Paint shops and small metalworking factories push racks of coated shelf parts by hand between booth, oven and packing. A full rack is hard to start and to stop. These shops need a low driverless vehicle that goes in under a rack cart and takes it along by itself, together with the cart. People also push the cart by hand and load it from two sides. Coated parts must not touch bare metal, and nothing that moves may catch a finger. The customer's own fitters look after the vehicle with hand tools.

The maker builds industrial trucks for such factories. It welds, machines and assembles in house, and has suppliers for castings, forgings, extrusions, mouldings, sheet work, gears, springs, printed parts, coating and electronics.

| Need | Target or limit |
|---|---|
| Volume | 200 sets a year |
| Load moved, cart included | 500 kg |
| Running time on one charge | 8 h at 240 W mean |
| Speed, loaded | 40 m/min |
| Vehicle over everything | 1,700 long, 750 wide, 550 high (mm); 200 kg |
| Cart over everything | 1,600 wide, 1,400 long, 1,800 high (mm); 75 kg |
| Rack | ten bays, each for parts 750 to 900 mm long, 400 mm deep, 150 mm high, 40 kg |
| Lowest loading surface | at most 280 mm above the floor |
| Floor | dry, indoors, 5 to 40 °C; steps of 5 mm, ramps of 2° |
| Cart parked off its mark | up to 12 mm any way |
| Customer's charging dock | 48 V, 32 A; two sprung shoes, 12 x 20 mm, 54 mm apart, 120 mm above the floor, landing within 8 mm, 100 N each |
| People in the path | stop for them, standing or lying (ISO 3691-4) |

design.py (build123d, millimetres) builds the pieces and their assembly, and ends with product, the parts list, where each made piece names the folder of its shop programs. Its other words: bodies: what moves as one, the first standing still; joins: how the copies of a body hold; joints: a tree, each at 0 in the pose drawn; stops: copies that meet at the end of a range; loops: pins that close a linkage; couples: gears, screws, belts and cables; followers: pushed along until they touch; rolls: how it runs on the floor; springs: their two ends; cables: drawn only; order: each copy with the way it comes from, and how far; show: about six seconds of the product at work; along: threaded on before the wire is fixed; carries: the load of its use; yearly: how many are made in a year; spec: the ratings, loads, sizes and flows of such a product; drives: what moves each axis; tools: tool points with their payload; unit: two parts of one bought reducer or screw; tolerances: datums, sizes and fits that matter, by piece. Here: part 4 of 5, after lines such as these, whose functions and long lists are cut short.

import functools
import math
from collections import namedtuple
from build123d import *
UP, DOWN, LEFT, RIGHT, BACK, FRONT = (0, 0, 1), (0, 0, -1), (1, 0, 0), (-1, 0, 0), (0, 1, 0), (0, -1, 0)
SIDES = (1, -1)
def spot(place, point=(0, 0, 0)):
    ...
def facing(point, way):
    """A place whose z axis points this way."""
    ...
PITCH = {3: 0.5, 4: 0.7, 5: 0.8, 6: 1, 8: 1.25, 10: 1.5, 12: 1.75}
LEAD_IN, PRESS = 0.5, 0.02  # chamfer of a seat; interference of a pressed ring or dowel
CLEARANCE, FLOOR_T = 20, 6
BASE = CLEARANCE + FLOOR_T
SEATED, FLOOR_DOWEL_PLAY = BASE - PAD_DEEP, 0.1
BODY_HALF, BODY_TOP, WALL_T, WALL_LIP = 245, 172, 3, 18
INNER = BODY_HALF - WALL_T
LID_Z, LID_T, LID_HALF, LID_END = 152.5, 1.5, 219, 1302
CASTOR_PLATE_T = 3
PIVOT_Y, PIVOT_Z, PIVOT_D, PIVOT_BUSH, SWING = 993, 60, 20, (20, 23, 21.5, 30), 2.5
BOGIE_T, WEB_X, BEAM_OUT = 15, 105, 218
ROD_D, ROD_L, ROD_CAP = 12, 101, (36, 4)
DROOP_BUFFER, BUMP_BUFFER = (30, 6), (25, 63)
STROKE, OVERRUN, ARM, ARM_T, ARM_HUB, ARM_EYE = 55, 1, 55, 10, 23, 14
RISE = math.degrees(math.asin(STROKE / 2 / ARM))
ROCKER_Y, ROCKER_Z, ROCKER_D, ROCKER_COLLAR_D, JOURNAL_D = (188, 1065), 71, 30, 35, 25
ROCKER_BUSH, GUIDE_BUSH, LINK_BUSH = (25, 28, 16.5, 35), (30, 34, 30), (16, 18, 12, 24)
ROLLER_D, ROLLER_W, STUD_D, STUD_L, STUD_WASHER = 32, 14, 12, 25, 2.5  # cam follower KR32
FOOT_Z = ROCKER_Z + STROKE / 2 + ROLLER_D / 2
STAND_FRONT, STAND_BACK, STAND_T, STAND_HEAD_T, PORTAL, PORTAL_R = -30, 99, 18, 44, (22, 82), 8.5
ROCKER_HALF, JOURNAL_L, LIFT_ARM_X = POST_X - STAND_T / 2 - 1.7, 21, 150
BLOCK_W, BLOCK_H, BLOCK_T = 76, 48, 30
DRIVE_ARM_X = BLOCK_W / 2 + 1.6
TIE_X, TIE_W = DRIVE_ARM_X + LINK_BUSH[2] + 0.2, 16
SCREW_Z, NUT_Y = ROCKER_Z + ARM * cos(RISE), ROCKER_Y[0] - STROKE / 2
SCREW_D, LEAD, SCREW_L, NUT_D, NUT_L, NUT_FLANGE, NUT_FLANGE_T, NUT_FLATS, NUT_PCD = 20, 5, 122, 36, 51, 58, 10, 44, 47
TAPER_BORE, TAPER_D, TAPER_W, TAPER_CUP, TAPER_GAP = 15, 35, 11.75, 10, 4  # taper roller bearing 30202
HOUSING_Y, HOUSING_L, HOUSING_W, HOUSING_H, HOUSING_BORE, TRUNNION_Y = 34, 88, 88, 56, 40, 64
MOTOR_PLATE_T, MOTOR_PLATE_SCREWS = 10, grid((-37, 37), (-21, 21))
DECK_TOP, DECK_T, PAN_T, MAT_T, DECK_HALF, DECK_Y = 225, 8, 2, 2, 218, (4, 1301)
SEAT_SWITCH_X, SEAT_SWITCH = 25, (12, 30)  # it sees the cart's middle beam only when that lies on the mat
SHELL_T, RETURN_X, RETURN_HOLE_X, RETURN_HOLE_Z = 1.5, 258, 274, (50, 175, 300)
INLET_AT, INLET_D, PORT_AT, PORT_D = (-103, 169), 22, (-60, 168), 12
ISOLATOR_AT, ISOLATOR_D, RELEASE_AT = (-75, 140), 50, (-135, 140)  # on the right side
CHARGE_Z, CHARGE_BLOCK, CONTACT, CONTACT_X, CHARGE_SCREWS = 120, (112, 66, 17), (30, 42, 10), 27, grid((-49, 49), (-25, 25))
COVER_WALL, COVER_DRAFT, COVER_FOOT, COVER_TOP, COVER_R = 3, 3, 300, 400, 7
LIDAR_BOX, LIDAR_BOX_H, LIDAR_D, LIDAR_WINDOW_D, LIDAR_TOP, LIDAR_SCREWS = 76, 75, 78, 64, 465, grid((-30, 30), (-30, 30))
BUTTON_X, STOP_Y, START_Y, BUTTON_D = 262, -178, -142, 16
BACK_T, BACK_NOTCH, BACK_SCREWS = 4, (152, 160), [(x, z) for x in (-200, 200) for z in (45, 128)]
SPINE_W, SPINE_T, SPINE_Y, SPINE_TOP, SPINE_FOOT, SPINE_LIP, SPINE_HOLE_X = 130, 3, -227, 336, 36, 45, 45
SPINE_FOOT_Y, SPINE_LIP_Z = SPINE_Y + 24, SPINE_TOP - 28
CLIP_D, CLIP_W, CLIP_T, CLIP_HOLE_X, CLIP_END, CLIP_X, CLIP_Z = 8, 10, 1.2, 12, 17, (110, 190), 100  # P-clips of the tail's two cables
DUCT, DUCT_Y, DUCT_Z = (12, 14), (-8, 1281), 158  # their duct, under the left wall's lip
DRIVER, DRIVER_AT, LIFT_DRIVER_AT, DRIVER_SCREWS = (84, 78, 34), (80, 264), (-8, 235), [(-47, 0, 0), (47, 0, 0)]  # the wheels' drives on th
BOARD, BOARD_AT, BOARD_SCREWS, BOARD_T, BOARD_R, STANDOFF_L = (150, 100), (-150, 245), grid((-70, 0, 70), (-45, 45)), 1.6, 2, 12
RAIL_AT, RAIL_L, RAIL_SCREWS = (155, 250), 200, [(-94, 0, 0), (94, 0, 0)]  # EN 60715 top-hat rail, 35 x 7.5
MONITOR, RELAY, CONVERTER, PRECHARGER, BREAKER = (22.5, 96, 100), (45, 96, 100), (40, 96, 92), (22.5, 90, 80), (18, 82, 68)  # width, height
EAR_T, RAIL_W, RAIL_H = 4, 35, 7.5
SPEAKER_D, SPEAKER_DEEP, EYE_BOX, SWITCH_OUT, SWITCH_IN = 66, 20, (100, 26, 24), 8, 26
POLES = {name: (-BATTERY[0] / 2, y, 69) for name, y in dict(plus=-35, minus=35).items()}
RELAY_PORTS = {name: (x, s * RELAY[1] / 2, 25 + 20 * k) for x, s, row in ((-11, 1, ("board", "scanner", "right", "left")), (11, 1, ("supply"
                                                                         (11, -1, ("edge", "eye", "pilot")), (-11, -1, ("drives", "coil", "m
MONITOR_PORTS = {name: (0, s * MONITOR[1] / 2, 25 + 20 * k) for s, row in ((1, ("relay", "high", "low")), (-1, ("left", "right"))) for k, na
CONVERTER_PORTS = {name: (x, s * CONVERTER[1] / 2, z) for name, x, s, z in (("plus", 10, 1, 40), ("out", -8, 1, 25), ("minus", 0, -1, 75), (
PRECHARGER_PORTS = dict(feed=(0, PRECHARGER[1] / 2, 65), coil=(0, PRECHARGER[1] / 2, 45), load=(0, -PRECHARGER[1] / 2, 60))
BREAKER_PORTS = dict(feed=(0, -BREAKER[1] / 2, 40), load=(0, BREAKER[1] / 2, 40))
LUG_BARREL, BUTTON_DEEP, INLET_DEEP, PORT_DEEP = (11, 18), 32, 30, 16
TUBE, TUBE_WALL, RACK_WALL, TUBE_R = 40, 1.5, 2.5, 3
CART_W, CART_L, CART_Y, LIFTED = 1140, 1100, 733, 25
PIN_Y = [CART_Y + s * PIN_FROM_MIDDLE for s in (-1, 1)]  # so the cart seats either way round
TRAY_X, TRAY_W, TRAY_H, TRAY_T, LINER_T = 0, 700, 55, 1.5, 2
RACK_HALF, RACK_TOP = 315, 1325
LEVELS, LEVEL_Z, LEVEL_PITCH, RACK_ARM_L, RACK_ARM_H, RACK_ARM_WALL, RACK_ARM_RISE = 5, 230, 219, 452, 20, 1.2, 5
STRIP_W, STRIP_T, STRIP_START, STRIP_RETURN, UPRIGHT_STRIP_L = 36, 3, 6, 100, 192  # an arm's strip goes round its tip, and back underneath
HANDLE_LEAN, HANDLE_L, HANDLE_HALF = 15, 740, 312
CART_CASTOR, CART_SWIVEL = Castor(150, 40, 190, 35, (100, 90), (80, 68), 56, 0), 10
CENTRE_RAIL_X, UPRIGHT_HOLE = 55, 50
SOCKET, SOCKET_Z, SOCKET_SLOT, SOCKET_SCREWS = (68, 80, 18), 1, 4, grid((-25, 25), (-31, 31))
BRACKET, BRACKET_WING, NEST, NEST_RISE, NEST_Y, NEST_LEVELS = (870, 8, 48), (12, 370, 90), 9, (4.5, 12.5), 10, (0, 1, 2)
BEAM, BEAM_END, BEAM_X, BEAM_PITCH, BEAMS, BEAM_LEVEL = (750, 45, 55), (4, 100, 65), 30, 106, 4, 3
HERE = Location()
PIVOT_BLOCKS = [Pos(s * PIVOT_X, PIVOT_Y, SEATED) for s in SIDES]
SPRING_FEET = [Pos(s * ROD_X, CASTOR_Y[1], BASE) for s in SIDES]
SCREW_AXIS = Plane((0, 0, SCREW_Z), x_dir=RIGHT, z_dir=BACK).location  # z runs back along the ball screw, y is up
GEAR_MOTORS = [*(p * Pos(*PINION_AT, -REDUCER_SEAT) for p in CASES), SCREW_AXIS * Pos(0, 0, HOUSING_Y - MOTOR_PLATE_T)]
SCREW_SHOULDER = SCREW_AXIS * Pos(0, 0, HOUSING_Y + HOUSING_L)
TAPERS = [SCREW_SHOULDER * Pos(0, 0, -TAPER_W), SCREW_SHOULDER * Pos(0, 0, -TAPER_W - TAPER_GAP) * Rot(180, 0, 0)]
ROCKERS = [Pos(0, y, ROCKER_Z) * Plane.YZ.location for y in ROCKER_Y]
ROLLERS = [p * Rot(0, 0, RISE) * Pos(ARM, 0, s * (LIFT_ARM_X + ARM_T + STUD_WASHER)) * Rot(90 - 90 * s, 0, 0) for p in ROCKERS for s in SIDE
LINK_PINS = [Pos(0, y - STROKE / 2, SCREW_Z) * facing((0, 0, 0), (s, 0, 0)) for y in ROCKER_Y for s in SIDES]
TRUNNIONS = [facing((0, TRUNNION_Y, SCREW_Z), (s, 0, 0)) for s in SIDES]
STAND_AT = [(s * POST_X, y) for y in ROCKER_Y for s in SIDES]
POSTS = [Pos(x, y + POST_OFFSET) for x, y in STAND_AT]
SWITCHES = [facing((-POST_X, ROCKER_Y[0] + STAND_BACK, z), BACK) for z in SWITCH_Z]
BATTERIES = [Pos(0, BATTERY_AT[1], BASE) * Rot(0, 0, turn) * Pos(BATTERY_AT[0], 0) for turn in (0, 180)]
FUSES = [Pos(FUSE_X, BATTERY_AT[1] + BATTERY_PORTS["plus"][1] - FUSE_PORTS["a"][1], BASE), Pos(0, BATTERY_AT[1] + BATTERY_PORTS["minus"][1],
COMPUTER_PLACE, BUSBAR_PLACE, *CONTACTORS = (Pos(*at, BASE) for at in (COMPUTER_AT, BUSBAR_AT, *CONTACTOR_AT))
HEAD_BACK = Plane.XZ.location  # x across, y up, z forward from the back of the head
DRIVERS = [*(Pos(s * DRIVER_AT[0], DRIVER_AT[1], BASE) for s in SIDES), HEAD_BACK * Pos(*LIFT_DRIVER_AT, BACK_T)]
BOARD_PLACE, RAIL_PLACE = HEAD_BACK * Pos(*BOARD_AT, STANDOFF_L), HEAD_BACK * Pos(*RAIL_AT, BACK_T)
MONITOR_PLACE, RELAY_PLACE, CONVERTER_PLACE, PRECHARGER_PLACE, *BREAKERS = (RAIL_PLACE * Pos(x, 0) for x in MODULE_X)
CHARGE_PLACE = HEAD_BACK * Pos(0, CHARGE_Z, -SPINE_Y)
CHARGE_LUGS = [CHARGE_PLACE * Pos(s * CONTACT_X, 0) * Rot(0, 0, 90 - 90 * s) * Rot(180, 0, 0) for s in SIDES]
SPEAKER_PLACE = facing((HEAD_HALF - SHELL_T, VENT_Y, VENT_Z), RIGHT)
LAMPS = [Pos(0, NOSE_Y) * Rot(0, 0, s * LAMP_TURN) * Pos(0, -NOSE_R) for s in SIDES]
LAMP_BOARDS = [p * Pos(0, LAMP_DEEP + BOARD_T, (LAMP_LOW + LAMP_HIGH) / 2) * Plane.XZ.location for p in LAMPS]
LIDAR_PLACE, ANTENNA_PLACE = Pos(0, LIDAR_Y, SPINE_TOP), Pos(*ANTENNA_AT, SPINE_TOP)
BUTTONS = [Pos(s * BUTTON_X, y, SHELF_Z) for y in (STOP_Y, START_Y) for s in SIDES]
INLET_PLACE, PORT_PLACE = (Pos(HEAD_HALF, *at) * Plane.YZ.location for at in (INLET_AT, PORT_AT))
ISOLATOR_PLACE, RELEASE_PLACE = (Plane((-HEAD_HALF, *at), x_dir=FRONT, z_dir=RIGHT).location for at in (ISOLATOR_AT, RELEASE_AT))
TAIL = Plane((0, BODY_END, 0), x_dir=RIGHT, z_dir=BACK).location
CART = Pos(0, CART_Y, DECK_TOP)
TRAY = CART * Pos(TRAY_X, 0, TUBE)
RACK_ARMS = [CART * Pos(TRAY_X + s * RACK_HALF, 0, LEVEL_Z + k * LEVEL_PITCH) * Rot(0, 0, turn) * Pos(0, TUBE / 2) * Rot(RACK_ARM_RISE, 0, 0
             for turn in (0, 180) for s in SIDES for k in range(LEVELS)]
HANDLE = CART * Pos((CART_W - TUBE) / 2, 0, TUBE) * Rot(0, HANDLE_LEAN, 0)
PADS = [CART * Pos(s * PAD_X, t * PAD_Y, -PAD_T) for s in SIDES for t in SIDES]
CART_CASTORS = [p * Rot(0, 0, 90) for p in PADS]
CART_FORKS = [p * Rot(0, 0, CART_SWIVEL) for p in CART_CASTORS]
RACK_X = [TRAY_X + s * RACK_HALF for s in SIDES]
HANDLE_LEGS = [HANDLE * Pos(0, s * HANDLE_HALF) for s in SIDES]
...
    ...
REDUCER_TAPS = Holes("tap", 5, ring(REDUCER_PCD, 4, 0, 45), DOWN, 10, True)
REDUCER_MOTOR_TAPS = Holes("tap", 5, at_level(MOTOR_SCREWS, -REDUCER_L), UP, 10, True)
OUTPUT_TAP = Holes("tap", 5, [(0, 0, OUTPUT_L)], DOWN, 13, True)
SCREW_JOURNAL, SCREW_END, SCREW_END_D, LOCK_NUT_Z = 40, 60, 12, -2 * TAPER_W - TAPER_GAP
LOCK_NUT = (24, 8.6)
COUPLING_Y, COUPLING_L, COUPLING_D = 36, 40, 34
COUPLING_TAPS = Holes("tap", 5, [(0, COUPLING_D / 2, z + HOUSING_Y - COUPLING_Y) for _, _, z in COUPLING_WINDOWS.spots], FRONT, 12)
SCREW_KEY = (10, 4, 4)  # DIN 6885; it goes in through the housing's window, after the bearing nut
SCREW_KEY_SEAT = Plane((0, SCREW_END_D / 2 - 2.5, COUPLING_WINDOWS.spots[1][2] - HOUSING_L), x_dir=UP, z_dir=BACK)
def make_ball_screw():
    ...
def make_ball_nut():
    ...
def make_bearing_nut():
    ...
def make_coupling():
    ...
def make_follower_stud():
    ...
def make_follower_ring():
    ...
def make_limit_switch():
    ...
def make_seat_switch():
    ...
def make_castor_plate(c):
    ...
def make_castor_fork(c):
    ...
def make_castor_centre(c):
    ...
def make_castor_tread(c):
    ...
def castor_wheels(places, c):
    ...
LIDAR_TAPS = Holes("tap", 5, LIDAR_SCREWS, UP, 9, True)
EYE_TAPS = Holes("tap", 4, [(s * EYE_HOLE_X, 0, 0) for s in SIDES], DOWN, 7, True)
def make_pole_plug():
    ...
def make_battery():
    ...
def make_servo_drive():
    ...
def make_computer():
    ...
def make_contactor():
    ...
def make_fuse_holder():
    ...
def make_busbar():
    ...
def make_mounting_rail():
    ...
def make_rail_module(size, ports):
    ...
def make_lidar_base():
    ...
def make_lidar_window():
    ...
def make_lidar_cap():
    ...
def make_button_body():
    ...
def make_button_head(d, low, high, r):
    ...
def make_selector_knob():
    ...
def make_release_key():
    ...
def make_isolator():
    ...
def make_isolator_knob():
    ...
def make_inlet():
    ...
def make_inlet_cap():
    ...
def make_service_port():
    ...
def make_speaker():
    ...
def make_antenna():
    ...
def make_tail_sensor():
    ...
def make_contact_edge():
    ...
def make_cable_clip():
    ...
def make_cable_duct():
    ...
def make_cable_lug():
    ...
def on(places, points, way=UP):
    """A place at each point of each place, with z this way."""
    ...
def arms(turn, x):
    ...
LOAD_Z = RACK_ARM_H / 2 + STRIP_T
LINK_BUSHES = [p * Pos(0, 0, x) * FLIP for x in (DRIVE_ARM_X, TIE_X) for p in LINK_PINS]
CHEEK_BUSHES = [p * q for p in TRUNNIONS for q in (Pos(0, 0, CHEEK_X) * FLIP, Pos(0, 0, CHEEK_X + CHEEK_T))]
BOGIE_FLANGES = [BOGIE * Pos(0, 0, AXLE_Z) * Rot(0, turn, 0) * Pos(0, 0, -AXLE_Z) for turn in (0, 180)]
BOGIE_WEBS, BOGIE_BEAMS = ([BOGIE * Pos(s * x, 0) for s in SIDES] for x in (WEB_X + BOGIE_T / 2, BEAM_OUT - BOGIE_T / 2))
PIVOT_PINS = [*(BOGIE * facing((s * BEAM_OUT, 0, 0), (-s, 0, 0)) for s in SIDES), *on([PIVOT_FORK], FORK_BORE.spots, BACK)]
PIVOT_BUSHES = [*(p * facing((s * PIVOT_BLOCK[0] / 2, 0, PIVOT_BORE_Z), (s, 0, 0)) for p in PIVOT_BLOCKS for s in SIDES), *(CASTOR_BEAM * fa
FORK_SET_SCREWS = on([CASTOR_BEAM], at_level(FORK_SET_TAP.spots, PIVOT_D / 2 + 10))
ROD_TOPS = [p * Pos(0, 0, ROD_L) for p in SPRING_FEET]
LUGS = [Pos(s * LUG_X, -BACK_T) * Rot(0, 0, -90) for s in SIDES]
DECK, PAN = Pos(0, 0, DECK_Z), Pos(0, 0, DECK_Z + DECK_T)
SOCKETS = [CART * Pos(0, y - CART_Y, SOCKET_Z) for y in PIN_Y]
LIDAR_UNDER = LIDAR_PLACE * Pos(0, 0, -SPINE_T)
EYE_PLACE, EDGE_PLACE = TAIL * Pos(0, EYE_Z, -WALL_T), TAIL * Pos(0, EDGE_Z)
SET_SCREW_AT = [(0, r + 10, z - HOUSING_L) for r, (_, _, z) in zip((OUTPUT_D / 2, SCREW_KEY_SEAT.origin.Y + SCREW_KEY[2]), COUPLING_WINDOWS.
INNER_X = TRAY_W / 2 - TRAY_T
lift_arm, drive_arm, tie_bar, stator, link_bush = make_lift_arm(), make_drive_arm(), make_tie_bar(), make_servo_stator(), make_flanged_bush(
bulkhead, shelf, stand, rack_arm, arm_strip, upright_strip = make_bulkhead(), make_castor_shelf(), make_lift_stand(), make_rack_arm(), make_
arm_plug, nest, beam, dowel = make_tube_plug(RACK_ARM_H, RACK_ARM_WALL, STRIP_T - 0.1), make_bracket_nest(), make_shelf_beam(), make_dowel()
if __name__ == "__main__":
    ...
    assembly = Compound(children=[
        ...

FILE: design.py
        *[p * Pos(0, 0, BOGIE_T) * make_cap_screw(8, 30) for p in on(BOGIE_FLANGES, BOGIE_FLANGE_HOLES.spots, BACK)],  # Bogie screw, thread lock
        *[p * make_pivot_block() for p in PIVOT_BLOCKS],  # Pivot block
        *[p * make_flanged_bush(*PIVOT_BUSH) for p in PIVOT_BUSHES],  # Pivot bush
        *[p * make_set_screw() for p in on(BOGIE_WEBS, WEB_SET_TAP.spots) + on([SCREW_SHOULDER], SET_SCREW_AT, BACK) + FORK_SET_SCREWS],  # Set screw, thread lock
        *[p * make_pivot_pin() for p in PIVOT_PINS],  # Pivot pin
        *[p * Pos(0, 0, PIN_GROOVE[0] + 0.05) * make_circlip() for p in PIVOT_PINS],  # Circlip
        *[p * make_spring_rod() for p in SPRING_FEET],  # Spring rod
        *[p * make_ring(ROD_D - 0.4, BUMP_BUFFER[0], 0, BUMP_BUFFER[1]) for p in SPRING_FEET],  # Bump buffer
        *[p * make_suspension_spring() for p in SPRING_FEET],  # Suspension spring
        *[p * Pos(0, 0, -DROOP_BUFFER[1]) * make_droop_buffer() for p in ROD_TOPS],  # Droop buffer
        *[p * make_rod_cap() for p in ROD_TOPS],  # Rod cap
        *[p * Pos(0, 0, ROD_CAP[1]) * make_button_screw(8, 16) for p in ROD_TOPS],  # Rod screw, thread lock

        *[p * make_button_screw(8, 20) for p in on([HERE], at_level(PIVOT_SCREW_AT + ROD_SCREW_AT + LIFT_SCREW_AT + FORK_SCREW_AT, CLEARANCE), DOWN)],  # Floor screw, thread lock
        *[Pos(*p) * dowel for p in at_level(PIVOT_DOWEL_AT + LIFT_DOWEL_AT + FORK_DOWEL_AT, CLEARANCE)],  # Foot dowel
        *[Pos(x, y, SEATED) * stand for x, y in STAND_AT],  # Lift stand
        *[p * Pos(0, 0, LID_Z - LEAD_IN) * FLIP * make_ring(*GUIDE_BUSH[:2], 0, GUIDE_BUSH[2]) for p in POSTS],  # Guide bush
        *[facing((x - math.copysign(STAND_T / 2, x), y, ROCKER_Z), (-x, 0, 0)) * make_flanged_bush(*ROCKER_BUSH) for x, y in STAND_AT],  # Rocker bush
        *[p * make_limit_switch() for p in SWITCHES],  # Limit switch
        *[p * Pos(0, 0, FOOT_Z) * make_lift_post() for p in POSTS],  # Lift post
        *[p * make_rocker_shaft() for p in ROCKERS],  # Rocker shaft
        *[p * lift_arm for p in arms(RISE, LIFT_ARM_X)],  # Lift arm
        *[p * drive_arm for p in arms(RISE + 90, DRIVE_ARM_X)],  # Drive arm
        *[p * make_follower_stud() for p in ROLLERS],  # Cam follower
        *[p * make_follower_ring() for p in ROLLERS],  # Cam roller
        *[p * FLIP * make_ring(13, 24, 0, STUD_WASHER) for p in ROLLERS],  # Follower washer
        *[p * Pos(0, 0, -STUD_WASHER - ARM_T) * FLIP * make_nut(12, 18, 6) for p in ROLLERS],  # Follower nut, thread lock
        *[p * link_bush for p in LINK_BUSHES + CHEEK_BUSHES],  # Link bush
        *[Pos(x, NUT_Y, SCREW_Z) * Plane.YZ.location * tie_bar for x in (TIE_X, -TIE_X - ARM_T)],  # Tie bar
        LINK_PINS[2] * make_tie_spacer(),  # Tie spacer-1
        *[p * make_link_pin() for p in on(LINK_PINS, [(0, 0, BLOCK_W / 2)]) + on(TRUNNIONS, [(0, 0, HOUSING_W / 2)])],  # Link pin
        NUT_PLACE * make_nut_block(),  # Nut block-1
        NUT_PLACE * Pos(0, 0, BLOCK_T / 2) * make_ball_nut(),  # Ball nut-1
        *[p * make_cap_screw(5, 20) for p in on([NUT_PLACE * Pos(0, 0, NUT_FLANGE_T)], BLOCK_NUT_TAPS.spots)],  # Nut screw
        SCREW_SHOULDER * make_ball_screw(),  # Ball screw-1
        SCREW_SHOULDER * SCREW_KEY_SEAT.location * make_key(*SCREW_KEY),  # Screw key-1
        *[p * make_taper_cup() for p in TAPERS],  # Taper cup
        *[p * make_taper_cone() for p in TAPERS],  # Taper cone
        SCREW_SHOULDER * Pos(0, 0, LOCK_NUT_Z) * FLIP * make_bearing_nut(),  # Bearing nut-1
        SCREW_AXIS * Pos(0, 0, COUPLING_Y) * make_coupling(),  # Coupling-1
        SCREW_AXIS * Pos(0, 0, HOUSING_Y) * make_screw_housing(),  # Screw housing-1
        SCREW_AXIS * Pos(0, 0, HOUSING_Y) * make_motor_plate(),  # Motor plate-1
        *[p * make_cap_screw(5, 20) for p in on(GEAR_MOTORS[2:], MOTOR_PLATE_SCREWS, DOWN)],  # Plate screw
        *[Pos(x, y, SCREW_Z) * Plane.YZ.location * make_trunnion_cheek() for x, y in CHEEK_AT],  # Trunnion cheek
        *[p * make_battery() for p in BATTERIES],  # Battery
        *[p * make_pole_plug() for p in on(BATTERIES, [POLES["plus"]], RIGHT)],  # Plus plug
        *[p * make_pole_plug() for p in on(BATTERIES, [POLES["minus"]], RIGHT)],  # Minus plug
        *[p * make_button_screw(6, 16) for p in on([HERE], at_level(SPINE_SCREW_AT, CLEARANCE), DOWN)],  # Under screw, thread lock
        *[p * make_servo_drive() for p in DRIVERS],  # Servo drive
        COMPUTER_PLACE * make_computer(),  # Navigation computer-1
        CONTACTORS[0] * make_contactor(),  # Inlet contactor-1
        CONTACTORS[1] * make_contactor(),  # Drive contactor-1
        CONTACTORS[2] * make_contactor(),  # Charging contactor-1
        *[p * make_fuse_holder() for p in FUSES],  # Main fuse
        BUSBAR_PLACE * make_busbar(),  # Busbar-1
        *[Pos(*p) * make_cap_screw(5, 10) for p in at_level(UNIT_SCREW_AT, BASE + EAR_T)],  # Unit screw, thread lock
        *[p * make_cap_screw(5, 8) for p in on(DRIVERS[2:], at_level(DRIVER_SCREWS, EAR_T))],  # Drive screw, thread lock
        EYE_PLACE * make_tail_sensor(),  # Tail sensor-1
        *[p * make_button_screw(4, 8) for p in on([EYE_PLACE], at_level(EYE_TAPS.spots, WALL_T))],  # Sensor screw
        EDGE_PLACE * make_contact_edge(),  # Contact edge-1
        *[p * make_button_screw(5, 8) for p in on([TAIL], at_level(EDGE_SCREW_AT, 2))],  # Edge screw, thread lock
        *[p * make_cable_clip() for p in CLIPS],  # Cable clip
        *[p * make_button_screw(4, 5) for p in on(CLIPS, [(CLIP_HOLE_X, 0, 2 * CLIP_T)])],  # Clip screw, thread lock
        Pos(INNER - DUCT[0] / 2, DUCT_Y[0], DUCT_Z) * make_cable_duct(),  # Cable duct-1
        HEAD_BACK * make_head_back(),  # Head back-1
        *[p * make_button_screw(6, 12) for p in on([HEAD_BACK], at_level(BACK_SCREWS, BACK_T)) + on([HEAD_BACK], [(s * SPINE_HOLE_X, SPINE_LIP_Z, 0) for s in SIDES], DOWN)],  # Back screw, thread lock
        *[p * make_ring(3, 4.2, 0, STANDOFF_L) for p in on([BOARD_PLACE], at_level(BOARD_SCREWS, -STANDOFF_L))],  # Standoff
        BOARD_PLACE * make_control_board(),  # Control board-1
        *[p * make_pan_screw(3, 8, 5.6) for p in on([BOARD_PLACE], at_level(BOARD_SCREWS, BOARD_T))],  # Board screw
        RAIL_PLACE * make_mounting_rail(),  # Mounting rail-1
        *[p * make_button_screw(4, 5) for p in on([RAIL_PLACE], at_level(RAIL_SCREWS, 1))],  # Rail screw
        MONITOR_PLACE * make_rail_module(MONITOR, MONITOR_PORTS),  # Speed monitor-1
        RELAY_PLACE * make_rail_module(RELAY, RELAY_PORTS),  # Safety relay-1
        CONVERTER_PLACE * make_rail_module(CONVERTER, CONVERTER_PORTS),  # Converter-1
        PRECHARGER_PLACE * make_rail_module(PRECHARGER, PRECHARGER_PORTS),  # Precharge relay-1
        BREAKERS[0] * make_rail_module(BREAKER, BREAKER_PORTS),  # Breaker-1
        BREAKERS[1] * make_rail_module(BREAKER, BREAKER_PORTS),  # Charging breaker-1
        HERE * make_head_spine(),  # Head spine-1
        *[p * make_clinch_nut(6) for p in on([HERE], at_level(SPINE_SCREW_AT, BASE + SPINE_T)) + on([HEAD_BACK], [(s * SPINE_HOLE_X, SPINE_LIP_Z, BACK_T + SPINE_T) for s in SIDES])],  # Spine nut
        LIDAR_PLACE * make_lidar_base(),  # Lidar-1
        LIDAR_PLACE * make_lidar_window(),  # Lidar window-1
        LIDAR_PLACE * make_lidar_cap(),  # Lidar cap-1
        *[p * make_cap_screw(5, 10) for p in on([LIDAR_UNDER], LIDAR_SCREWS, DOWN)],  # Lidar screw
        ANTENNA_PLACE * make_antenna(),  # Antenna-1
        CHARGE_PLACE * make_charge_block(),  # Charging block-1
        *[CHARGE_PLACE * Pos(s * CONTACT_X, 0) * make_charge_contact() for s in SIDES],  # Charging contact
        *[p * make_cable_lug() for p in CHARGE_LUGS],  # Cable lug
        *[p * Pos(0, 0, 1) * make_cap_screw(6, 10) for p in CHARGE_LUGS],  # Contact screw
        *[p * make_clinch_nut(4) for p in on([CHARGE_PLACE], at_level(CHARGE_SCREWS, -SPINE_T), DOWN)],  # Block nut
        *[p * make_sunk_screw(4, 25) for p in on([CHARGE_PLACE], CHARGE_SINKS.spots)],  # Block screw
        HERE * make_head_shell(),  # Head shell-1
        *[facing((x, -BACK_T - SHELL_T, z), FRONT) * make_clinch_nut(5) for x, z in RETURN_SCREW_AT],  # Shell nut
        *[facing((x, 0, z), BACK) * make_button_screw(5, 10) for x, z in RETURN_SCREW_AT],  # Shell screw, thread lock
        HERE * make_head_cover(),  # Head cover-1
        *[p * make_cover_lug() for p in LUGS],  # Cover lug
        *[p * make_ring(4, 5, -8, 0) for p in on(LUGS, LUG_HOLES.spots, RIGHT)],  # Insert
        *[facing((x, 0, z), BACK) * make_button_screw(4, 10) for x, z in LUG_SCREW_AT],  # Cover screw
        *[p * make_lamp_lens() for p in LAMPS],  # Lamp lens
        *[p * make_lamp_board() for p in LAMP_BOARDS],  # Lamp board
        *[p * make_pan_screw(2.9, 9.5, 5.5) for p in on(LAMP_BOARDS, LAMP_SCREWS, DOWN)],  # Lamp screw
        *[p * make_button_body() for p in BUTTONS[:2]],  # Stop button
        *[p * make_button_head(30, 9, 20, 6) for p in BUTTONS[:2]],  # Stop head
        *[p * make_ring(BUTTON_D, 20, -COVER_WALL - 4, -COVER_WALL) for p in [*BUTTONS, RELEASE_PLACE * Pos(0, 0, COVER_WALL - SHELL_T)]],  # Button nut
        BUTTONS[2] * make_button_body(),  # Start button-1
        BUTTONS[2] * make_button_head(24, 14, 33, 4),  # Start head-1
        BUTTONS[3] * make_button_body(),  # Power selector-1
        BUTTONS[3] * make_selector_knob(),  # Selector knob-1
        RELEASE_PLACE * make_button_body(),  # Brake release-1
        RELEASE_PLACE * make_release_key(),  # Release key-1
        ISOLATOR_PLACE * make_isolator(),  # Battery isolator-1
        ISOLATOR_PLACE * make_isolator_knob(),  # Isolator knob-1
        ISOLATOR_PLACE * Pos(0, 0, -SHELL_T) * FLIP * make_nut(ISOLATOR_D, 57, 6),  # Isolator nut-1
        INLET_PLACE * make_inlet(),  # Charging inlet-1
        INLET_PLACE * make_inlet_cap(),  # Inlet cap-1
        INLET_PLACE * Pos(0, 0, -SHELL_T) * FLIP * make_nut(INLET_D, 27, 4),  # Inlet nut-1
        PORT_PLACE * make_service_port(),  # Service port-1
        PORT_PLACE * Pos(0, 0, -SHELL_T) * FLIP * make_nut(PORT_D, 15, 3),  # Port nut-1
        SPEAKER_PLACE * make_speaker(),  # Loudspeaker-1
        Pos(0, 0, LID_Z) * make_front_lid(),  # Front lid-1
        Pos(0, 0, LID_Z) * make_rear_lid(),  # Rear lid-1
        *[p * make_battery_pad() for p in BATTERY_PADS],  # Battery pad
        *[Pos(*p) * make_button_screw(5, 8) for p in at_level(LID_SCREW_AT, LID_Z + LID_T)],  # Lid screw, thread lock
        *[p * Pos(0, 0, LID_Z + LID_T) * make_wiper_ring() for p in POSTS],  # Wiper ring
        DECK * make_deck(),  # Deck-1
        PAN * make_deck_pan(),  # Deck pan-1
        PAN * Pos(0, 0, PAN_T) * make_deck_mat(),  # Deck mat-1
        *[PAN * Pos(0, y, PAN_T) * make_deck_pin() for y in PIN_Y],  # Deck pin
        *[p * make_sunk_screw(8, 20) for p in on([DECK], PIN_AT, DOWN)],  # Pin screw, thread lock
        *[p * make_button_screw(8, 20) for p in on([PAN], at_level(POST_SCREW_AT, PAN_T))],  # Deck screw, thread lock
        DECK * Pos(*SEAT_SWITCH_AT) * make_seat_switch(),  # Seat switch-1
        *[CART * Pos(0, s * (CART_L - TUBE) / 2, TUBE / 2) * Rot(0, 0, s * 90) * make_end_beam() for s in SIDES],  # End beam
        *[CART * Pos(s * (CART_W - TUBE) / 2, 0, TUBE / 2) * Rot(0, 0, 90 - s * 90) * make_side_rail() for s in SIDES],  # Side rail
        CART * Pos(0, 0, TUBE / 2) * Rot(0, 0, 90) * make_middle_beam(),  # Middle beam-1
        *[CART * Pos(x, s * (INNER_RAIL_L + TUBE) / 2, TUBE / 2) * make_inner_rail() for x in (*RACK_X, CENTRE_RAIL_X, -CENTRE_RAIL_X) for s in SIDES],  # Inner rail
        *[p * make_castor_pad() for p in PADS],  # Castor pad
        *[p * Pos(0, 0, SOCKET[2]) * make_socket_plate() for p in SOCKETS],  # Socket plate
        SOCKETS[0] * make_pin_socket(),  # Pin socket-1
        SOCKETS[1] * make_slotted_socket(),  # Slotted socket-1
        *[p * make_sunk_screw(5, 25) for p in on(SOCKETS, SOCKET_SCREWS, DOWN)],  # Socket screw, thread lock
        TRAY * make_tray(),  # Tray-1
        *[TRAY * Rot(0, 0, turn) * Pos(RACK_HALF, 0) * Rot(90, 0, 0) * make_upright() for turn in (0, 180)],  # Upright
        CART * Plane((TRAY_X, 0, RACK_TOP - TUBE / 2), x_dir=UP, z_dir=BACK).location * make_top_bar(),  # Top bar-1
        *[p * rack_arm for p in RACK_ARMS],  # Rack arm
        *[p * Rot(90, 0, 0) * make_handle_leg() for p in HANDLE_LEGS],  # Handle leg
        HANDLE * Pos(0, 0, HANDLE_L - TUBE / 2) * make_handle_bar(),  # Handle bar-1
        *[p * Pos(0, 0, HANDLE_L) * make_tube_plug(TUBE, TUBE_WALL) for p in HANDLE_LEGS],  # Handle plug
        *[p * Pos(0, RACK_ARM_L) * Rot(-90, 0, 0) * arm_plug for p in RACK_ARMS],  # Arm plug
        *[p * Pos(0, 0, RACK_ARM_H / 2) * arm_strip for p in RACK_ARMS],  # Arm strip
        *[p * Rot(-RACK_ARM_RISE, 0, 0) * Pos(0, 0, (LEVEL_PITCH + STRIP_T) / 2) * Rot(-90, 0, 0) * upright_strip for p in RACK_ARMS],  # Upright strip
        TRAY * Pos(0, 0, TRAY_T) * make_tray_mat(),  # Tray mat-1
        *[TRAY * Pos(s * INNER_X, t * (SIDE_LINER_L + TUBE + 8) / 2, LINER_Z) * Rot(0, -s * 90, 0) * make_side_liner() for s in SIDES for t in SIDES],  # Side liner
        *[TRAY * Rot(0, 0, turn) * Pos(CART_L / 2 - TRAY_T, 0, LINER_Z) * Rot(0, -90, 0) * make_end_liner() for turn in (90, 270)],  # End liner
        *[p * make_castor_plate(CART_CASTOR) for p in CART_CASTORS],  # Cart castor
        *[p * make_castor_fork(CART_CASTOR) for p in CART_FORKS],  # Cart fork
        *[p * make_castor_centre(CART_CASTOR) for p in castor_wheels(CART_FORKS, CART_CASTOR)],  # Cart wheel
        *[p * make_castor_tread(CART_CASTOR) for p in castor_wheels(CART_FORKS, CART_CASTOR)],  # Cart tread
        *[p * make_cap_screw(8, 12) for p in on(CART_CASTORS, castor_holes(CART_CASTOR, -CASTOR_PLATE_T), DOWN)],  # Cart bolt, thread lock
        *[RACK_ARMS[k] * Pos(TUBE / 2, NEST_Y, LOAD_Z) * nest for k in NEST_LEVELS],  # Bracket nest
        *[RACK_ARMS[2 * LEVELS + BEAM_LEVEL] * Pos(-BEAM_X, (k + 0.6) * BEAM_PITCH, LOAD_Z) * Rot(0, 0, 180) * beam for k in range(BEAMS)],  # Shelf beam
    ])


def copies(name, *numbers):
    """Copies by their numbers, or by ranges of them."""
    return [f"{name}-{k}" for n in numbers for k in (n if isinstance(n, range) else [n])]


def first(count):
    return range(1, count + 1)


def share(name, k, count):
    """The copies of the k-th set, where each set has so many."""
    return copies(name, range((k - 1) * count + 1, k * count + 1))


def each(k, *names):
    return [f"{name}-{k}" for name in names]


def made(name, material, finish, *tables, threads=()):
    return {name: {"folder": name.lower().replace(" ", "_"), "material": material, "finish": finish, "threads": [*tapped(*tables), *threads]}}


def bought(name, what, material=None, finish=None, grams=None, **more):
    return {name: {"bought": what, **{key: value for key, value in dict(material=material, finish=finish, grams=grams, **more).items() if value is not None}}}


def standard(what, *names):
    return {name: {"bought": what} for name in names}


def thread(male, d, pitch, z0, z1):
    return {"male": male, "d": d, "pitch": pitch, "from": [0, 0, z0], "to": [0, 0, z1]}


def tapped(*tables):
    return [{"male": False, "d": h.d, "pitch": h.pitch or PITCH[h.d], "from": list(p), "to": [a + b * h.depth for a, b in zip(p, h.way)]} for h in tables for p in h.spots]


S235, S355, DC01, C45, ALLOY, ALUMINIUM = "mild steel S235", "structural steel S355", "steel DC01", "steel C45", "alloy steel 42CrMo4", "aluminium 6061-T6"
GREY, WHITE, ZINC, BLACKENED, BRIGHT, RED = "#55585f paint", "white paint", "zinc steel", "blackened steel", "bright steel", "#d0283a plastic"
SERVO = "brushless servo motor 60 mm, 48 V 400 W, 1.27 N m, 3.8 N m peak, 3000 rpm, with 24 V holding brake 1.3 N m and safety encoder"
REDUCER, BALL_SCREW = "planetary reducer 60 mm, 10:1, 25 N m rated, 45 N m peak, keyed 14 mm shaft and bore", "ball screw and nut 20 x 5, thread 122 long, 15.2 kN"

TAPER, FOLLOWER, LINED = "tapered roller bearing 30202", "cam follower KR32, M12 x 1.5", "mild steel strip with sintered bronze and PTFE lining"
LOW_CASTOR = "heavy swivel castor, top plate 84 x 84, 75 x 36 crowned polyurethane, 250 kg"
HIGH_CASTOR = "swivel castor, top plate 100 x 90, 150 x 40 polyurethane, 200 kg"
LIDAR, STOP = "safety lidar 24 V 5 W, 360 degrees, with switchable protective fields, two field select inputs, two outputs (OSSD) and Ethernet", "emergency stop button 16 mm, 30 mm low head, twist release, 2 NC"
START, SELECTOR, INLET, PORT = "panel push button 16 mm, momentary, green, 2 NO, 3 A", "panel selector switch 16 mm, 2 positions, maintained, 1 NO", "charging socket 60 V 32 A, 2 poles and 2 pilot contacts, with cap", "circular connector M12 D, 4 pins, panel, front mount"
BUTTON_THREAD = [thread(True, BUTTON_D, 1, -10, 0)]
RELEASE, ISOLATOR = "panel key switch 16 mm, 2 positions, maintained, 1 NO + 1 NC", "battery isolator switch 60 V 100 A, panel, lockable"
CONTACTOR = "contactor 48 V 100 A, coil 24 V, with mirror contact"


def bush(name, size, grams):
    return bought(name, "flanged composite bush {} x {} x {}, flange {}".format(*size), LINED, "tin-plated steel", grams)


PIECES = {
    **made("Floor plate", S355, GREY, FLOOR_TAPS), **made("Left wall", S235, GREY), **made("Right wall", S235, GREY), **made("Bulkhead", S235, GREY), **made("Partition", S235, GREY),
    **made("Cross rib", S235, GREY), **made("Floor rib", S235, GREY), **made("Rear rib", S235, GREY), **made("Castor shelf", S355, GREY, SHELF_TAPS), **made("Tail plate", S235, GREY, CLIP_TAPS),
    **made("Front lid", DC01, GREY), **made("Rear lid", DC01, GREY), **made("Battery pad", "foam", "black rubber"),
    **made("Gear case", ALUMINIUM, "aluminium", CASE_TAPS, END_HOLES[0][0], END_HOLES[1][0]), **made("Gear cover", ALUMINIUM, "aluminium"), **made("Pivot block", ALUMINIUM, "aluminium", PIVOT_BLOCK_FEET[0]),
    **made("Bogie flange", S355, GREY), **made("Bogie web", S355, GREY, WEB_SET_TAP), **made("Bogie beam", S355, GREY), **made("Bogie shelf", S355, GREY, BOGIE_SHELF_TAPS),
    **made("Wheel gear", ALLOY, BRIGHT), **made("Pinion", ALLOY, BRIGHT), **made("Wheel shaft", ALLOY, BRIGHT, SHAFT_END_TAP, FLANGE_TAPS),
    **made("Axle washer", C45, BLACKENED), **made("Wheel centre", ALUMINIUM, "aluminium", JACKING_TAPS), **made("Tyre", "TPU", "#b5452c plastic"),
    **made("Pivot pin", C45, BRIGHT), **made("Spring rod", C45, ZINC, *ROD_TAPS),
    **made("Rod cap", S235, ZINC), **made("Suspension spring", "spring steel", ZINC), **made("Droop buffer", "rubber NBR", "black rubber"),
    **made("Lift stand", ALUMINIUM, "aluminium", STAND_FOOT_HOLES[0], STAND_LID_TAPS, STAND_SWITCH_TAPS), **made("Lift post", ALLOY, "ground steel", POST_TAPS),
    **made("Rocker shaft", S355, BLACKENED), **made("Lift arm", S355, BLACKENED), **made("Drive arm", S355, BLACKENED), **made("Tie bar", S355, BLACKENED),
    **made("Link pin", ALLOY, "ground steel", PULLER_TAP), **made("Tie spacer", C45, BLACKENED), **made("Nut block", C45, BLACKENED, BLOCK_NUT_TAPS),
    **made("Screw housing", C45, BLACKENED, HOUSING_TAPS), **made("Motor plate", ALUMINIUM, "aluminium"), **made("Trunnion cheek", ALUMINIUM, "aluminium", CHEEK_FOOT_HOLES[0]),
    **made("Deck", ALUMINIUM, "aluminium", SEAT_SWITCH_TAP), **made("Deck pan", "aluminium 5052-H32", GREY), **made("Deck mat", "rubber NBR", "black rubber"), **made("Deck pin", C45, ZINC, DECK_PIN_TAP), **made("Wiper ring", "felt", "grey felt"),
    **made("Head back", S235, GREY, BACK_TAPS, LIFT_DRIVER_TAPS), **made("Head spine", S235, GREY), **made("Head shell", DC01, GREY), **made("Head cover", "ABS", "white plastic"), **made("Cover lug", "ABS", "white plastic"),
    **made("Lamp lens", "PC", "#9db8ff plastic"), **made("Lamp board", "FR4", "white"), **made("Control board", "FR4", "green"),
    **made("Charging block", "acetal (POM)", "#12a562 plastic"), **made("Charging contact", "copper", "copper", CONTACT_TAP),
    **{name: entry for key in TUBES for name, entry in made(key.capitalize(), S235, WHITE).items()},
    **made("Tray", DC01, WHITE), **made("Castor pad", S235, WHITE, PAD_TAPS), **made("Socket plate", S235, WHITE, SOCKET_TAPS),
    **made("Pin socket", "acetal (POM)", "black plastic"), **made("Slotted socket", "acetal (POM)", "black plastic"),
    **{name: entry for key in ("Tray mat", "Side liner", "End liner", "Arm strip", "Upright strip") for name, entry in made(key, "rubber EPDM", "black rubber").items()},
    **made("Castor beam", S355, GREY), **made("Pivot sleeve", S355, GREY), **made("Pivot fork", ALUMINIUM, "aluminium", FORK_FOOT_HOLES[0], FORK_SET_TAP), **made("Front rib", S235, GREY),

    **standard("ISO7380 M4x10", "Cover screw"), **bought("Block screw", "ISO10642 M4x25", finish="stainless steel"), **standard("ISO4762 M5x8", "Drive screw, thread lock"), **standard("ISO4762 M5x10", "Unit screw, thread lock", "Lidar screw"), **standard("ISO4762 M5x16", "Motor screw"),
    **standard("ISO4762 M5x20", "Nut screw", "Plate screw"), **standard("ISO4762 M5x30", "Case screw"), **standard("ISO4762 M6x10", "Contact screw"), **standard("ISO4762 M6x20", "Wheel screw, thread lock"),
    **standard("ISO7380 M4x5", "Rail screw", "Clip screw, thread lock"), **standard("ISO7380 M4x8", "Sensor screw"), **standard("ISO7380 M5x8", "Lid screw, thread lock", "Edge screw, thread lock"), **standard("ISO7380 M5x10", "Shell screw, thread lock"),
    **standard("ISO7380 M6x12", "Back screw, thread lock"), **standard("ISO7380 M6x16", "Under screw, thread lock", "Earth screw, thread lock"), **standard("ISO7380 M8x20", "Floor screw, thread lock", "Deck screw, thread lock"),
    **standard("ISO10642 M5x20", "Reducer screw"), **standard("ISO10642 M5x16", "Lift reducer screw"), **standard("ISO10642 M6x16", "Axle screw, thread lock"), **standard("ISO10642 M8x20", "Pin screw, thread lock"), **standard("ISO10642 M5x25", "Socket screw, thread lock"),
    **standard("ISO7380 M8x16", "Rod screw, thread lock"), **standard("ISO4762 M8x30", "Bogie screw, thread lock"),
    **standard("ISO4762 M8x12", "Castor bolt, thread lock", "Cart bolt, thread lock"), **standard("ISO4026 M5x10", "Set screw, thread lock"), **standard("ISO7045 M3x8", "Board screw"), **standard("TAPPING 2.9x9.5", "Lamp screw"), **standard("ISO2338 5x20", "Case dowel", "Bogie dowel", "Foot dowel"),
    **standard("ISO4032 M6", "Earth nut"), **standard("ISO4035 M12x1.5", "Follower nut, thread lock"), **standard("ISO7089 M12", "Follower washer"),
    **standard("CLINCH M4", "Block nut"), **standard("CLINCH M5", "Shell nut", "Chassis nut"), **standard("CLINCH M6", "Bulkhead nut", "Spine nut"), **standard("STANDOFF M3x12", "Standoff"), **standard("INSERT M4x8", "Insert"),
    **standard("BEARING 6305", "Wheel bearing outer ring", "Wheel bearing inner ring"), **standard("BEARING 6005", "Bearing outer ring", "Bearing inner ring"),
    **standard("BEARING 6805", "Pinion bearing outer ring", "Pinion bearing inner ring"),
    **bought("Shaft seal", "rotary shaft seal 35 x 52 x 7, type A, nbr", "rubber", "black rubber", 17.9), **bought("Axle key", "parallel key DIN6885 A 8 x 7 x 20, steel C45", C45, BRIGHT, 8),
    **bought("Circlip", "shaft circlip DIN 471 20 x 1.2, groove 19 x 1.3", "spring steel", BLACKENED, 1.3),
    **bush("Pivot bush", PIVOT_BUSH, 20), **bush("Rocker bush", ROCKER_BUSH, 19), **bush("Link bush", LINK_BUSH, 6.5), **bought("Guide bush", "wrapped composite bush 30 x 34 x 30", LINED, "tin-plated steel", 45),
    **bought("Bump buffer", "polyurethane tube spring 25 x 11.6 x 63", "rubber", "#b5452c plastic", 29), **bought("Corner glide", "self-adhesive glide 30 x 4", "polyethylene", "grey plastic", 2.6),
    **bought("Screw key", "parallel key DIN6885 A 4 x 4 x 10, steel C45", C45, BRIGHT, 1.1), **bought("Hole plug", "hole plug 20 mm, flat head 24, panel 0.8 to 3.2", "PA6", "#55585f plastic", 1.3),
    **bought("Taper cup", TAPER, "bearing steel 100Cr6", "ground steel", 16), **bought("Taper cone", TAPER, "bearing steel 100Cr6", "ground steel", 34),
    **bought("Bearing nut", "self-locking slotted nut M15 x 1, nylon insert", "steel", ZINC, 17, threads=[thread(False, TAPER_BORE, 1, 0, LOCK_NUT[1])]),
    **bought("Ball screw", BALL_SCREW, "bearing steel", BRIGHT, 340, threads=[thread(True, TAPER_BORE, 1, -SCREW_JOURNAL, LOCK_NUT_Z + 1)]), **bought("Ball nut", BALL_SCREW, "bearing steel", "grey steel", 338),
    **bought("Coupling", "jaw coupling 34 x 40, keyed bores 14 and 12, 15 N m", "aluminium", "aluminium", 85, threads=tapped(COUPLING_TAPS)),
    **bought("Cam follower", FOLLOWER, "bearing steel", "ground steel", 55, threads=[thread(True, STUD_D, 1.5, -STUD_L, 14 - STUD_L)]), **bought("Cam roller", FOLLOWER, "bearing steel", "ground steel", 50),
    **bought("Servo motor", SERVO, "aluminium", "black paint", 950), **bought("Servo rotor", SERVO, "steel", BRIGHT, 420), **bought("Servo brake", SERVO, "steel", "black paint", 380), **bought("Servo encoder", SERVO, "aluminium", "black plastic", 90),
    **bought("Reducer", REDUCER, "steel", "grey steel", 680, threads=tapped(REDUCER_TAPS, REDUCER_MOTOR_TAPS)), **bought("Reducer output", REDUCER, "hardened steel", BRIGHT, 230, threads=tapped(OUTPUT_TAP)),
    **bought("Reducer input", REDUCER, "hardened steel", BRIGHT, 90),
    **bought("Castor plate", LOW_CASTOR, ZINC, ZINC, 230), **bought("Castor fork", LOW_CASTOR, ZINC, ZINC, 320), **bought("Castor wheel", LOW_CASTOR, "cast iron", "black paint", 380), **bought("Castor tread", LOW_CASTOR, "polyurethane", "#b5452c plastic", 85),
    **bought("Cart castor", HIGH_CASTOR, ZINC, "#dfe2e0 paint", 300), **bought("Cart fork", HIGH_CASTOR, ZINC, "#dfe2e0 paint", 560),
    **bought("Cart wheel", HIGH_CASTOR, "PA6", "#4a4640 plastic", 260), **bought("Cart tread", HIGH_CASTOR, "polyurethane", "#c4706a plastic", 380),
    **bought("Battery", "lithium iron phosphate battery module 24 V 50 Ah, with protection board (BMS), thermistor, CAN, a fused 3 A outlet, sunk touch-proof sockets and carrying straps, for use in series", "steel", "#24406e paint", 11900),
    **bought("Plus plug", "touch-proof single-pole battery plug 60 A, 10 mm2, latching, keyed for plus", "PA6", RED, 14),
    **bought("Minus plug", "touch-proof single-pole battery plug 60 A, 10 mm2, latching, keyed for minus", "PA6", "black plastic", 14),
    **bought("Servo drive", "servo drive 48 V, 15 A, 45 A peak, CANopen, with safe torque off, quick stop input, encoder output, 24 V logic supply, brake output and inputs", "aluminium", "black paint", 330),
    **bought("Navigation computer", "fanless navigation computer 24 V 15 W, with Wi-Fi and gyroscope", "aluminium", "grey paint", 900),
    **{key: entry for name in ("Drive", "Charging", "Inlet") for key, entry in bought(f"{name} contactor", CONTACTOR, "PA6", "black plastic", 280).items()},
    **bought("Main fuse", "fuse holder with 40 A 80 V slow fuse", "PA6", "black plastic", 90), **bought("Busbar", "busbar 100 A, four studs", "PA6", "black plastic", 90),
    **bought("Mounting rail", "top-hat rail EN 60715, 35 x 7.5, 200 long", ZINC, ZINC, 66),
    **bought("Safety relay", "configurable safety relay 24 V, two channels, with OSSD and 8.2 kohm inputs, instant and delayed outputs, field select outputs, automatic or monitored reset by input, and contactor feedback, for top-hat rail", "PA6", "yellow plastic", 300),
    **bought("Speed monitor", "safe speed and direction monitor 24 V for two encoders, with a speed limit that falls with their difference, two switch inputs, extension of the safety relay, for top-hat rail", "PA6", "yellow plastic", 130),
    **bought("Precharge relay", "precharge relay 60 V with 22 ohm resistor, coil 24 V, for top-hat rail", "PA6", "grey plastic", 130), **bought("Charging breaker", "circuit breaker 60 V DC 32 A, for top-hat rail", "PA6", "white plastic", 110),
    **bought("Converter", "DC-DC converter 48 V to 24 V, 120 W, with remote on/off input, for top-hat rail", "aluminium", "aluminium", 380), **bought("Breaker", "circuit breaker 60 V DC 6 A, for top-hat rail", "PA6", "white plastic", 110),
    **bought("Lidar", LIDAR, "aluminium", "#5a1a22 paint", 480, threads=tapped(LIDAR_TAPS)), **bought("Lidar window", LIDAR, "PC", "#b8283c plastic", 150), **bought("Lidar cap", LIDAR, "PC", "#333333 plastic", 40),
    **bought("Antenna", "Wi-Fi puck antenna 48 x 16, 2.4 and 5 GHz, self-adhesive, with coaxial lead", "ABS", "black plastic", 25),
    **bought("Tail sensor", "time-of-flight safety sensor 24 V 3 W, with switchable protective fields, two field select inputs and two outputs (OSSD)", "aluminium", "black plastic", 110, threads=tapped(EYE_TAPS)),
    **bought("Contact edge", "safety contact edge 30 x 25, 430 long, on its rail, 8.2 kohm", "aluminium", "black rubber", 260),
    **bought("Limit switch", "inductive proximity sensor M8, short, 24 V, 3 mm, with lock nut", "stainless steel", "stainless steel", 14, threads=[thread(True, 8, 1, -SWITCH_IN, 0)]),
    **bought("Seat switch", "inductive proximity sensor M12, short, 24 V, 4 mm, flush, with lock nut", "stainless steel", "stainless steel", 22, threads=[thread(True, SEAT_SWITCH[0], 1, 0, DECK_T + PAN_T)]),
    **bought("Brake release", RELEASE, "PA6", "black plastic", 10, threads=BUTTON_THREAD), **bought("Release key", RELEASE, "zinc", "chrome", 9),
    **bought("Battery isolator", ISOLATOR, "PA6", "black plastic", 140, threads=[thread(True, ISOLATOR_D, 1.5, -14, 0)]), **bought("Isolator knob", ISOLATOR, "PA6", RED, 15),
    **bought("Isolator nut", "panel nut M50 x 1.5", "PA6", "black plastic", 7, threads=[thread(False, ISOLATOR_D, 1.5, 0, 6)]),
    **bought("Stop button", STOP, "PA6", "grey plastic", 10, threads=BUTTON_THREAD), **bought("Stop head", STOP, "PA6", RED, 6),
    **bought("Start button", START, "PA6", "grey plastic", 9, threads=BUTTON_THREAD), **bought("Start head", START, "PC", "#1fc79a plastic", 5),
    **bought("Power selector", SELECTOR, "PA6", "black plastic", 10, threads=BUTTON_THREAD), **bought("Selector knob", SELECTOR, "PA6", "black plastic", 7),
    **bought("Button nut", "panel nut M16 x 1", "PA6", "grey plastic", 1.5, threads=[thread(False, BUTTON_D, 1, -COVER_WALL - 4, -COVER_WALL)]),
    **bought("Charging inlet", INLET, "PA6", "black plastic", 30, threads=[thread(True, INLET_D, 1, -INLET_DEEP, 0)]), **bought("Inlet cap", INLET, "PP", "#e6ec3c plastic", 7),
    **bought("Inlet nut", "panel nut M22 x 1", "brass", "nickel", 8, threads=[thread(False, INLET_D, 1, 0, 4)]),
    **bought("Service port", PORT, "brass", "nickel", 14, threads=[thread(True, PORT_D, 1, -PORT_DEEP, 0)]), **bought("Port nut", "panel nut M12 x 1", "brass", "nickel", 2, threads=[thread(False, PORT_D, 1, 0, 3)]),
    **bought("Loudspeaker", "loudspeaker 66 x 20, 8 ohm, 3 W", ZINC, "black", 70), **bought("Cable lug", "angled cable lug M6, 10 mm2", "copper", "tin", 6),
    **bought("Grommet", "rubber grommet for a 30 mm hole, 30 x 24, 3 mm panel", "rubber", "black rubber", 4.5), **bought("Cable clip", "nylon P-clip 8 mm, 10 wide, M4, black", "PA6", "black plastic", 0.75),
    **bought("Cable duct", "self-adhesive cable duct 14 x 12, 1289 long", "PVC", "grey plastic", 80),
    **bought("Arm plug", "ribbed insert for tube 40 x 20", "polyethylene", "black plastic", 5), **bought("Handle plug", "ribbed insert for tube 40 x 40", "polyethylene", "white plastic", 9),
    **bought("Bracket nest", "the work: nine nested shelf brackets", "steel", "#8c8c8c paint", 9000, prop=True), **bought("Shelf beam", "the work: a shelf beam", "steel", "#8c8c8c paint", 1900, prop=True),
}

ALL_ARMS, DRIVE_NAMES = first(4 * LEVELS), ("left", "right")
BODIES = {"frame": []}
for k, side in enumerate(DRIVE_NAMES, 1):
    BODIES[f"{side} bogie"] = [*each(k, "Gear case", "Gear cover", "Shaft seal", "Reducer", "Servo motor", "Servo brake", "Servo encoder"), *share("Case dowel", k, 2), *share("Case screw", k, 5),
                               *each(k, "Wheel bearing outer ring", "Bearing outer ring"), *share("Pinion bearing outer ring", k, 2), *share("Reducer screw", k, 4), *share("Motor screw", k, 4), *share("Bogie dowel", k, 2), *share("Bogie screw, thread lock", k, 4),
                               *each(k, "Bogie flange", "Bogie web", "Bogie beam", "Bogie shelf", "Pivot pin", "Circlip", "Set screw, thread lock"), f"Castor plate-{k + 2}", *share("Castor bolt, thread lock", k + 2, 4)]
    BODIES[f"{side} wheel"] = [*each(k, "Wheel shaft", "Axle key", "Wheel gear", "Axle washer", "Axle screw, thread lock", "Wheel centre", "Tyre", "Wheel bearing inner ring", "Bearing inner ring"), *share("Wheel screw, thread lock", k, 6)]
    BODIES[f"{side} pinion"] = [*each(k, "Pinion", "Reducer output"), *share("Pinion bearing inner ring", k, 2)]
    BODIES[f"{side} rotor"] = each(k, "Servo rotor", "Reducer input")
    BODIES[f"{side} tie"], BODIES[f"{side} stop"] = [f"Tie bar-{k}", *copies("Link bush", 4 + k, 6 + k)], each(k, "Stop head")
for k, end in enumerate(("front", "rear"), 1):
    BODIES[f"{end} rocker"] = [f"Rocker shaft-{k}", *[c for name in ("Lift arm", "Drive arm", "Cam follower", "Cam roller", "Follower washer", "Follower nut, thread lock", "Link bush") for c in share(name, k, 2)]]
for k in first(4):
    BODIES[f"castor {k}"], BODIES[f"castor wheel {k}"] = each(k, "Castor fork"), each(k, "Castor wheel", "Castor tread")
    BODIES[f"cart castor {k}"], BODIES[f"cart wheel {k}"] = each(k, "Cart fork"), each(k, "Cart wheel", "Cart tread")
BODIES.update({
    "front beam": [*each(1, "Castor beam", "Pivot sleeve"), *copies("Castor shelf", 1, 2), *copies("Pivot bush", 5, 6), *copies("Castor plate", 1, 2), *copies("Castor bolt, thread lock", first(8))],
    "screw housing": [*each(1, "Screw housing", "Motor plate"), *each(3, "Reducer", "Servo motor", "Servo brake", "Servo encoder"), *copies("Lift reducer screw", first(4)), *share("Motor screw", 3, 4),
                      *copies("Plate screw", first(4)), *copies("Taper cup", 1, 2), *copies("Link pin", 5, 6)],
    "ball screw": [*each(1, "Ball screw", "Screw key", "Bearing nut", "Coupling"), "Reducer output-3", *copies("Taper cone", 1, 2), *copies("Set screw, thread lock", 3, 4)],
    "lift rotor": each(3, "Servo rotor", "Reducer input"),
    "ball nut": [*each(1, "Ball nut", "Nut block"), *copies("Nut screw", first(4)), *copies("Link pin", 1, 2)],
    "rear rocker": [*BODIES["rear rocker"], "Tie spacer-1", *copies("Link pin", 3, 4)],  # the spacer and its pins are free to turn in all four eyes
    "start button": ["Start head-1"], "selector": ["Selector knob-1"], "brake release": ["Release key-1"], "isolator": ["Isolator knob-1"],
    "deck": [*each(1, "Deck", "Deck pan", "Deck mat", "Seat switch"), *copies("Deck pin", 1, 2), *copies("Pin screw, thread lock", 1, 2), *copies("Deck screw, thread lock", first(8)), *copies("Lift post", first(4))],
    "cart": [*each(1, "Middle beam", "Tray", "Top bar", "Handle bar", "Tray mat", "Pin socket", "Slotted socket"), *copies("Inner rail", first(8)), *copies("Socket screw, thread lock", first(8)), *copies("Cart bolt, thread lock", first(16)), *copies("Bracket nest", first(len(NEST_LEVELS))),
             *[c for name in ("End beam", "Side rail", "Socket plate", "Upright", "Handle leg", "Handle plug", "End liner") for c in copies(name, 1, 2)],
             *[c for name in ("Castor pad", "Side liner", "Shelf beam", "Cart castor") for c in copies(name, first(4))],
             *[c for name in ("Rack arm", "Arm plug", "Arm strip", "Upright strip") for c in copies(name, ALL_ARMS)]],
})


def join(how, these, those):
    """Joins each of these to the one beside it in those, or all to the one that is named."""
    return [[a, b, how] for a, b in zip(these, [those] * len(these) if isinstance(those, str) else those)]


def twice(name, count=2):
    return [c for c in copies(name, first(count)) for _ in SIDES]


ARM_UPRIGHTS = [f"Upright-{1 if spot(p)[0] > TRAY_X else 2}" for p in RACK_ARMS]
CROSS_WALLS = [*copies("Bulkhead", 1, 2), *each(1, "Partition", "Cross rib", "Tail plate")]
RAIL_MODULES = each(1, "Speed monitor", "Safety relay", "Converter", "Precharge relay", "Breaker", "Charging breaker")
# Bushes, seals, clinch nuts, standoffs, buffers and tube plugs are drawn as they sit: the oversize, knurl or ribs that grip are left out
JOINS = [
    *join("weld", ["Left wall-1", "Right wall-1", *CROSS_WALLS, *each(1, "Floor rib", "Rear rib", "Front rib")], "Floor plate-1"),
    *join("weld", CROSS_WALLS, "Left wall-1"), *join("weld", CROSS_WALLS, "Right wall-1"),
    *join("weld", ["Front rib-1"], "Bulkhead-1"), *join("press", copies("Bulkhead nut", first(4)), "Bulkhead-1"),
    *join("press", copies("Chassis nut", first(8)), twice("Bulkhead") + twice("Partition", 1) + twice("Tail plate", 1)), *join("snap", copies("Grommet", first(4)), twice("Bulkhead", 1) + twice("Partition", 1)),
    *join("snap", copies("Hole plug", 1, 2), ["Left wall-1", "Right wall-1"]), *join("glue", ["Cable duct-1"], "Left wall-1"), *join("glue", copies("Corner glide", 1, 2), "Floor plate-1"),
    *join("press", copies("Case dowel", first(4)), twice("Gear case")), *join("press", copies("Shaft seal", 1, 2), copies("Gear case", 1, 2)),
    *join("press", copies("Wheel bearing outer ring", 1, 2), copies("Gear case", 1, 2)), *join("press", copies("Wheel bearing inner ring", 1, 2), copies("Wheel shaft", 1, 2)),
    *join("press", copies("Bearing inner ring", 1, 2), copies("Wheel shaft", 1, 2)), *join("press", copies("Pinion bearing inner ring", first(4)), twice("Pinion")),
    *join("press", copies("Axle key", 1, 2), copies("Wheel shaft", 1, 2)), *join("overmould", copies("Tyre", 1, 2), copies("Wheel centre", 1, 2)),
    *[weld for a, b in (("web", "flange"), ("beam", "flange"), ("shelf", "beam")) for weld in join("weld", copies(f"Bogie {a}", 1, 2), copies(f"Bogie {b}", 1, 2))],
    *join("press", copies("Bogie dowel", first(4)), twice("Bogie flange")), *join("press", copies("Pivot bush", first(4)), twice("Pivot block")), *join("snap", copies("Circlip", first(3)), copies("Pivot pin", first(3))),
    *join("weld", ["Pivot sleeve-1", *copies("Castor shelf", 1, 2)], "Castor beam-1"), *join("press", copies("Pivot bush", 5, 6), "Pivot sleeve-1"),  # MAG fillets on both faces: 5 mm round the sleeve, 10 mm under the shelves
    *join("press", copies("Foot dowel", first(18)), twice("Pivot block") + twice("Lift stand", 4) + twice("Trunnion cheek") + twice("Pivot fork", 1)),
    *join("glue", copies("Droop buffer", 1, 2), copies("Rod cap", 1, 2)), *join("press", copies("Bump buffer", 1, 2), copies("Spring rod", 1, 2)),
    *join("press", copies("Guide bush", first(4)), copies("Lift stand", first(4))), *join("press", copies("Rocker bush", first(4)), copies("Lift stand", first(4))),
    *join("weld", copies("Lift arm", first(4)), twice("Rocker shaft")), *join("weld", copies("Drive arm", first(4)), twice("Rocker shaft")),
    *join("press", copies("Link bush", first(12)), [*copies("Drive arm", first(4)), *copies("Tie bar", 1, 2, 1, 2), *twice("Trunnion cheek")]),
    *join("press", copies("Taper cup", 1, 2), "Screw housing-1"), *join("press", ["Screw key-1"], "Ball screw-1"),
    *join("press", copies("Link pin", first(6)), twice("Nut block", 1) + twice("Tie spacer", 1) + twice("Screw housing", 1)),
    *join("press", copies("Standoff", first(6)), "Head back-1"), *join("snap", RAIL_MODULES, "Mounting rail-1"), *join("press", copies("Spine nut", first(4)), "Head spine-1"),
    *join("press", copies("Shell nut", first(6)), "Head shell-1"), *join("press", copies("Block nut", first(4)), "Head spine-1"),
    *join("press", copies("Insert", first(4)), twice("Cover lug")),  # knurled, and melted in with a hot tip
    *join("glue", copies("Cover lug", 1, 2), "Head cover-1"), *join("glue", [*copies("Lamp lens", 1, 2), "Loudspeaker-1"], "Head shell-1"),
    *join("glue", copies("Wiper ring", first(4)), ["Front lid-1"] * 2 + ["Rear lid-1"] * 2), *join("glue", ["Deck mat-1", "Antenna-1"], ["Deck pan-1", "Head spine-1"]),
    *join("glue", copies("Battery pad", 1, 2), "Rear lid-1"), *[snap for plug in ("Plus plug", "Minus plug") for snap in join("snap", copies(plug, 1, 2), copies("Battery", 1, 2))],
    *join("weld", copies("Side rail", 1, 2, 1, 2), twice("End beam")), *join("weld", copies("Side rail", 1, 2), "Middle beam-1"),
    *join("weld", copies("Inner rail", first(8)), "Middle beam-1"), *join("weld", copies("Inner rail", first(8)), copies("End beam", 1, 2) * 4),
    *join("weld", copies("Castor pad", first(4)), twice("Side rail")), *join("weld", copies("Castor pad", first(4)), copies("End beam", 1, 2, 1, 2)),
    *join("weld", twice("Socket plate"), copies("Inner rail", 6, 8, 5, 7)), *join("weld", copies("Upright", 1, 2), "Middle beam-1"),
    *join("weld", [*copies("End beam", 1, 2), "Middle beam-1", *copies("Inner rail", first(4))], "Tray-1"), *join("weld", copies("Upright", 1, 2), "Top bar-1"),
    *join("weld", copies("Rack arm", ALL_ARMS), ARM_UPRIGHTS), *join("weld", copies("Handle leg", 1, 2), "Side rail-1"), *join("weld", copies("Handle leg", 1, 2), "Handle bar-1"),
    *join("press", copies("Handle plug", 1, 2), copies("Handle leg", 1, 2)), *join("press", copies("Arm plug", ALL_ARMS), copies("Rack arm", ALL_ARMS)),
    *join("glue", copies("Arm strip", ALL_ARMS), copies("Rack arm", ALL_ARMS)), *join("glue", copies("Upright strip", ALL_ARMS), ARM_UPRIGHTS),
    *join("glue", ["Tray mat-1", *copies("Side liner", first(4)), *copies("End liner", 1, 2)], "Tray-1"),
    *[[f"Bracket nest-{k + 1}", strip, "rests"] for k in NEST_LEVELS for strip in copies("Arm strip", k + 1, k + 1 + LEVELS)],
    *[[beam, strip, "rests"] for beam in copies("Shelf beam", first(BEAMS)) for strip in copies("Arm strip", 2 * LEVELS + BEAM_LEVEL + 1, 3 * LEVELS + BEAM_LEVEL + 1)],
]


def heading(place, way=UP):
    return tuple(Vector(spot(place, way)) - Vector(spot(place)))
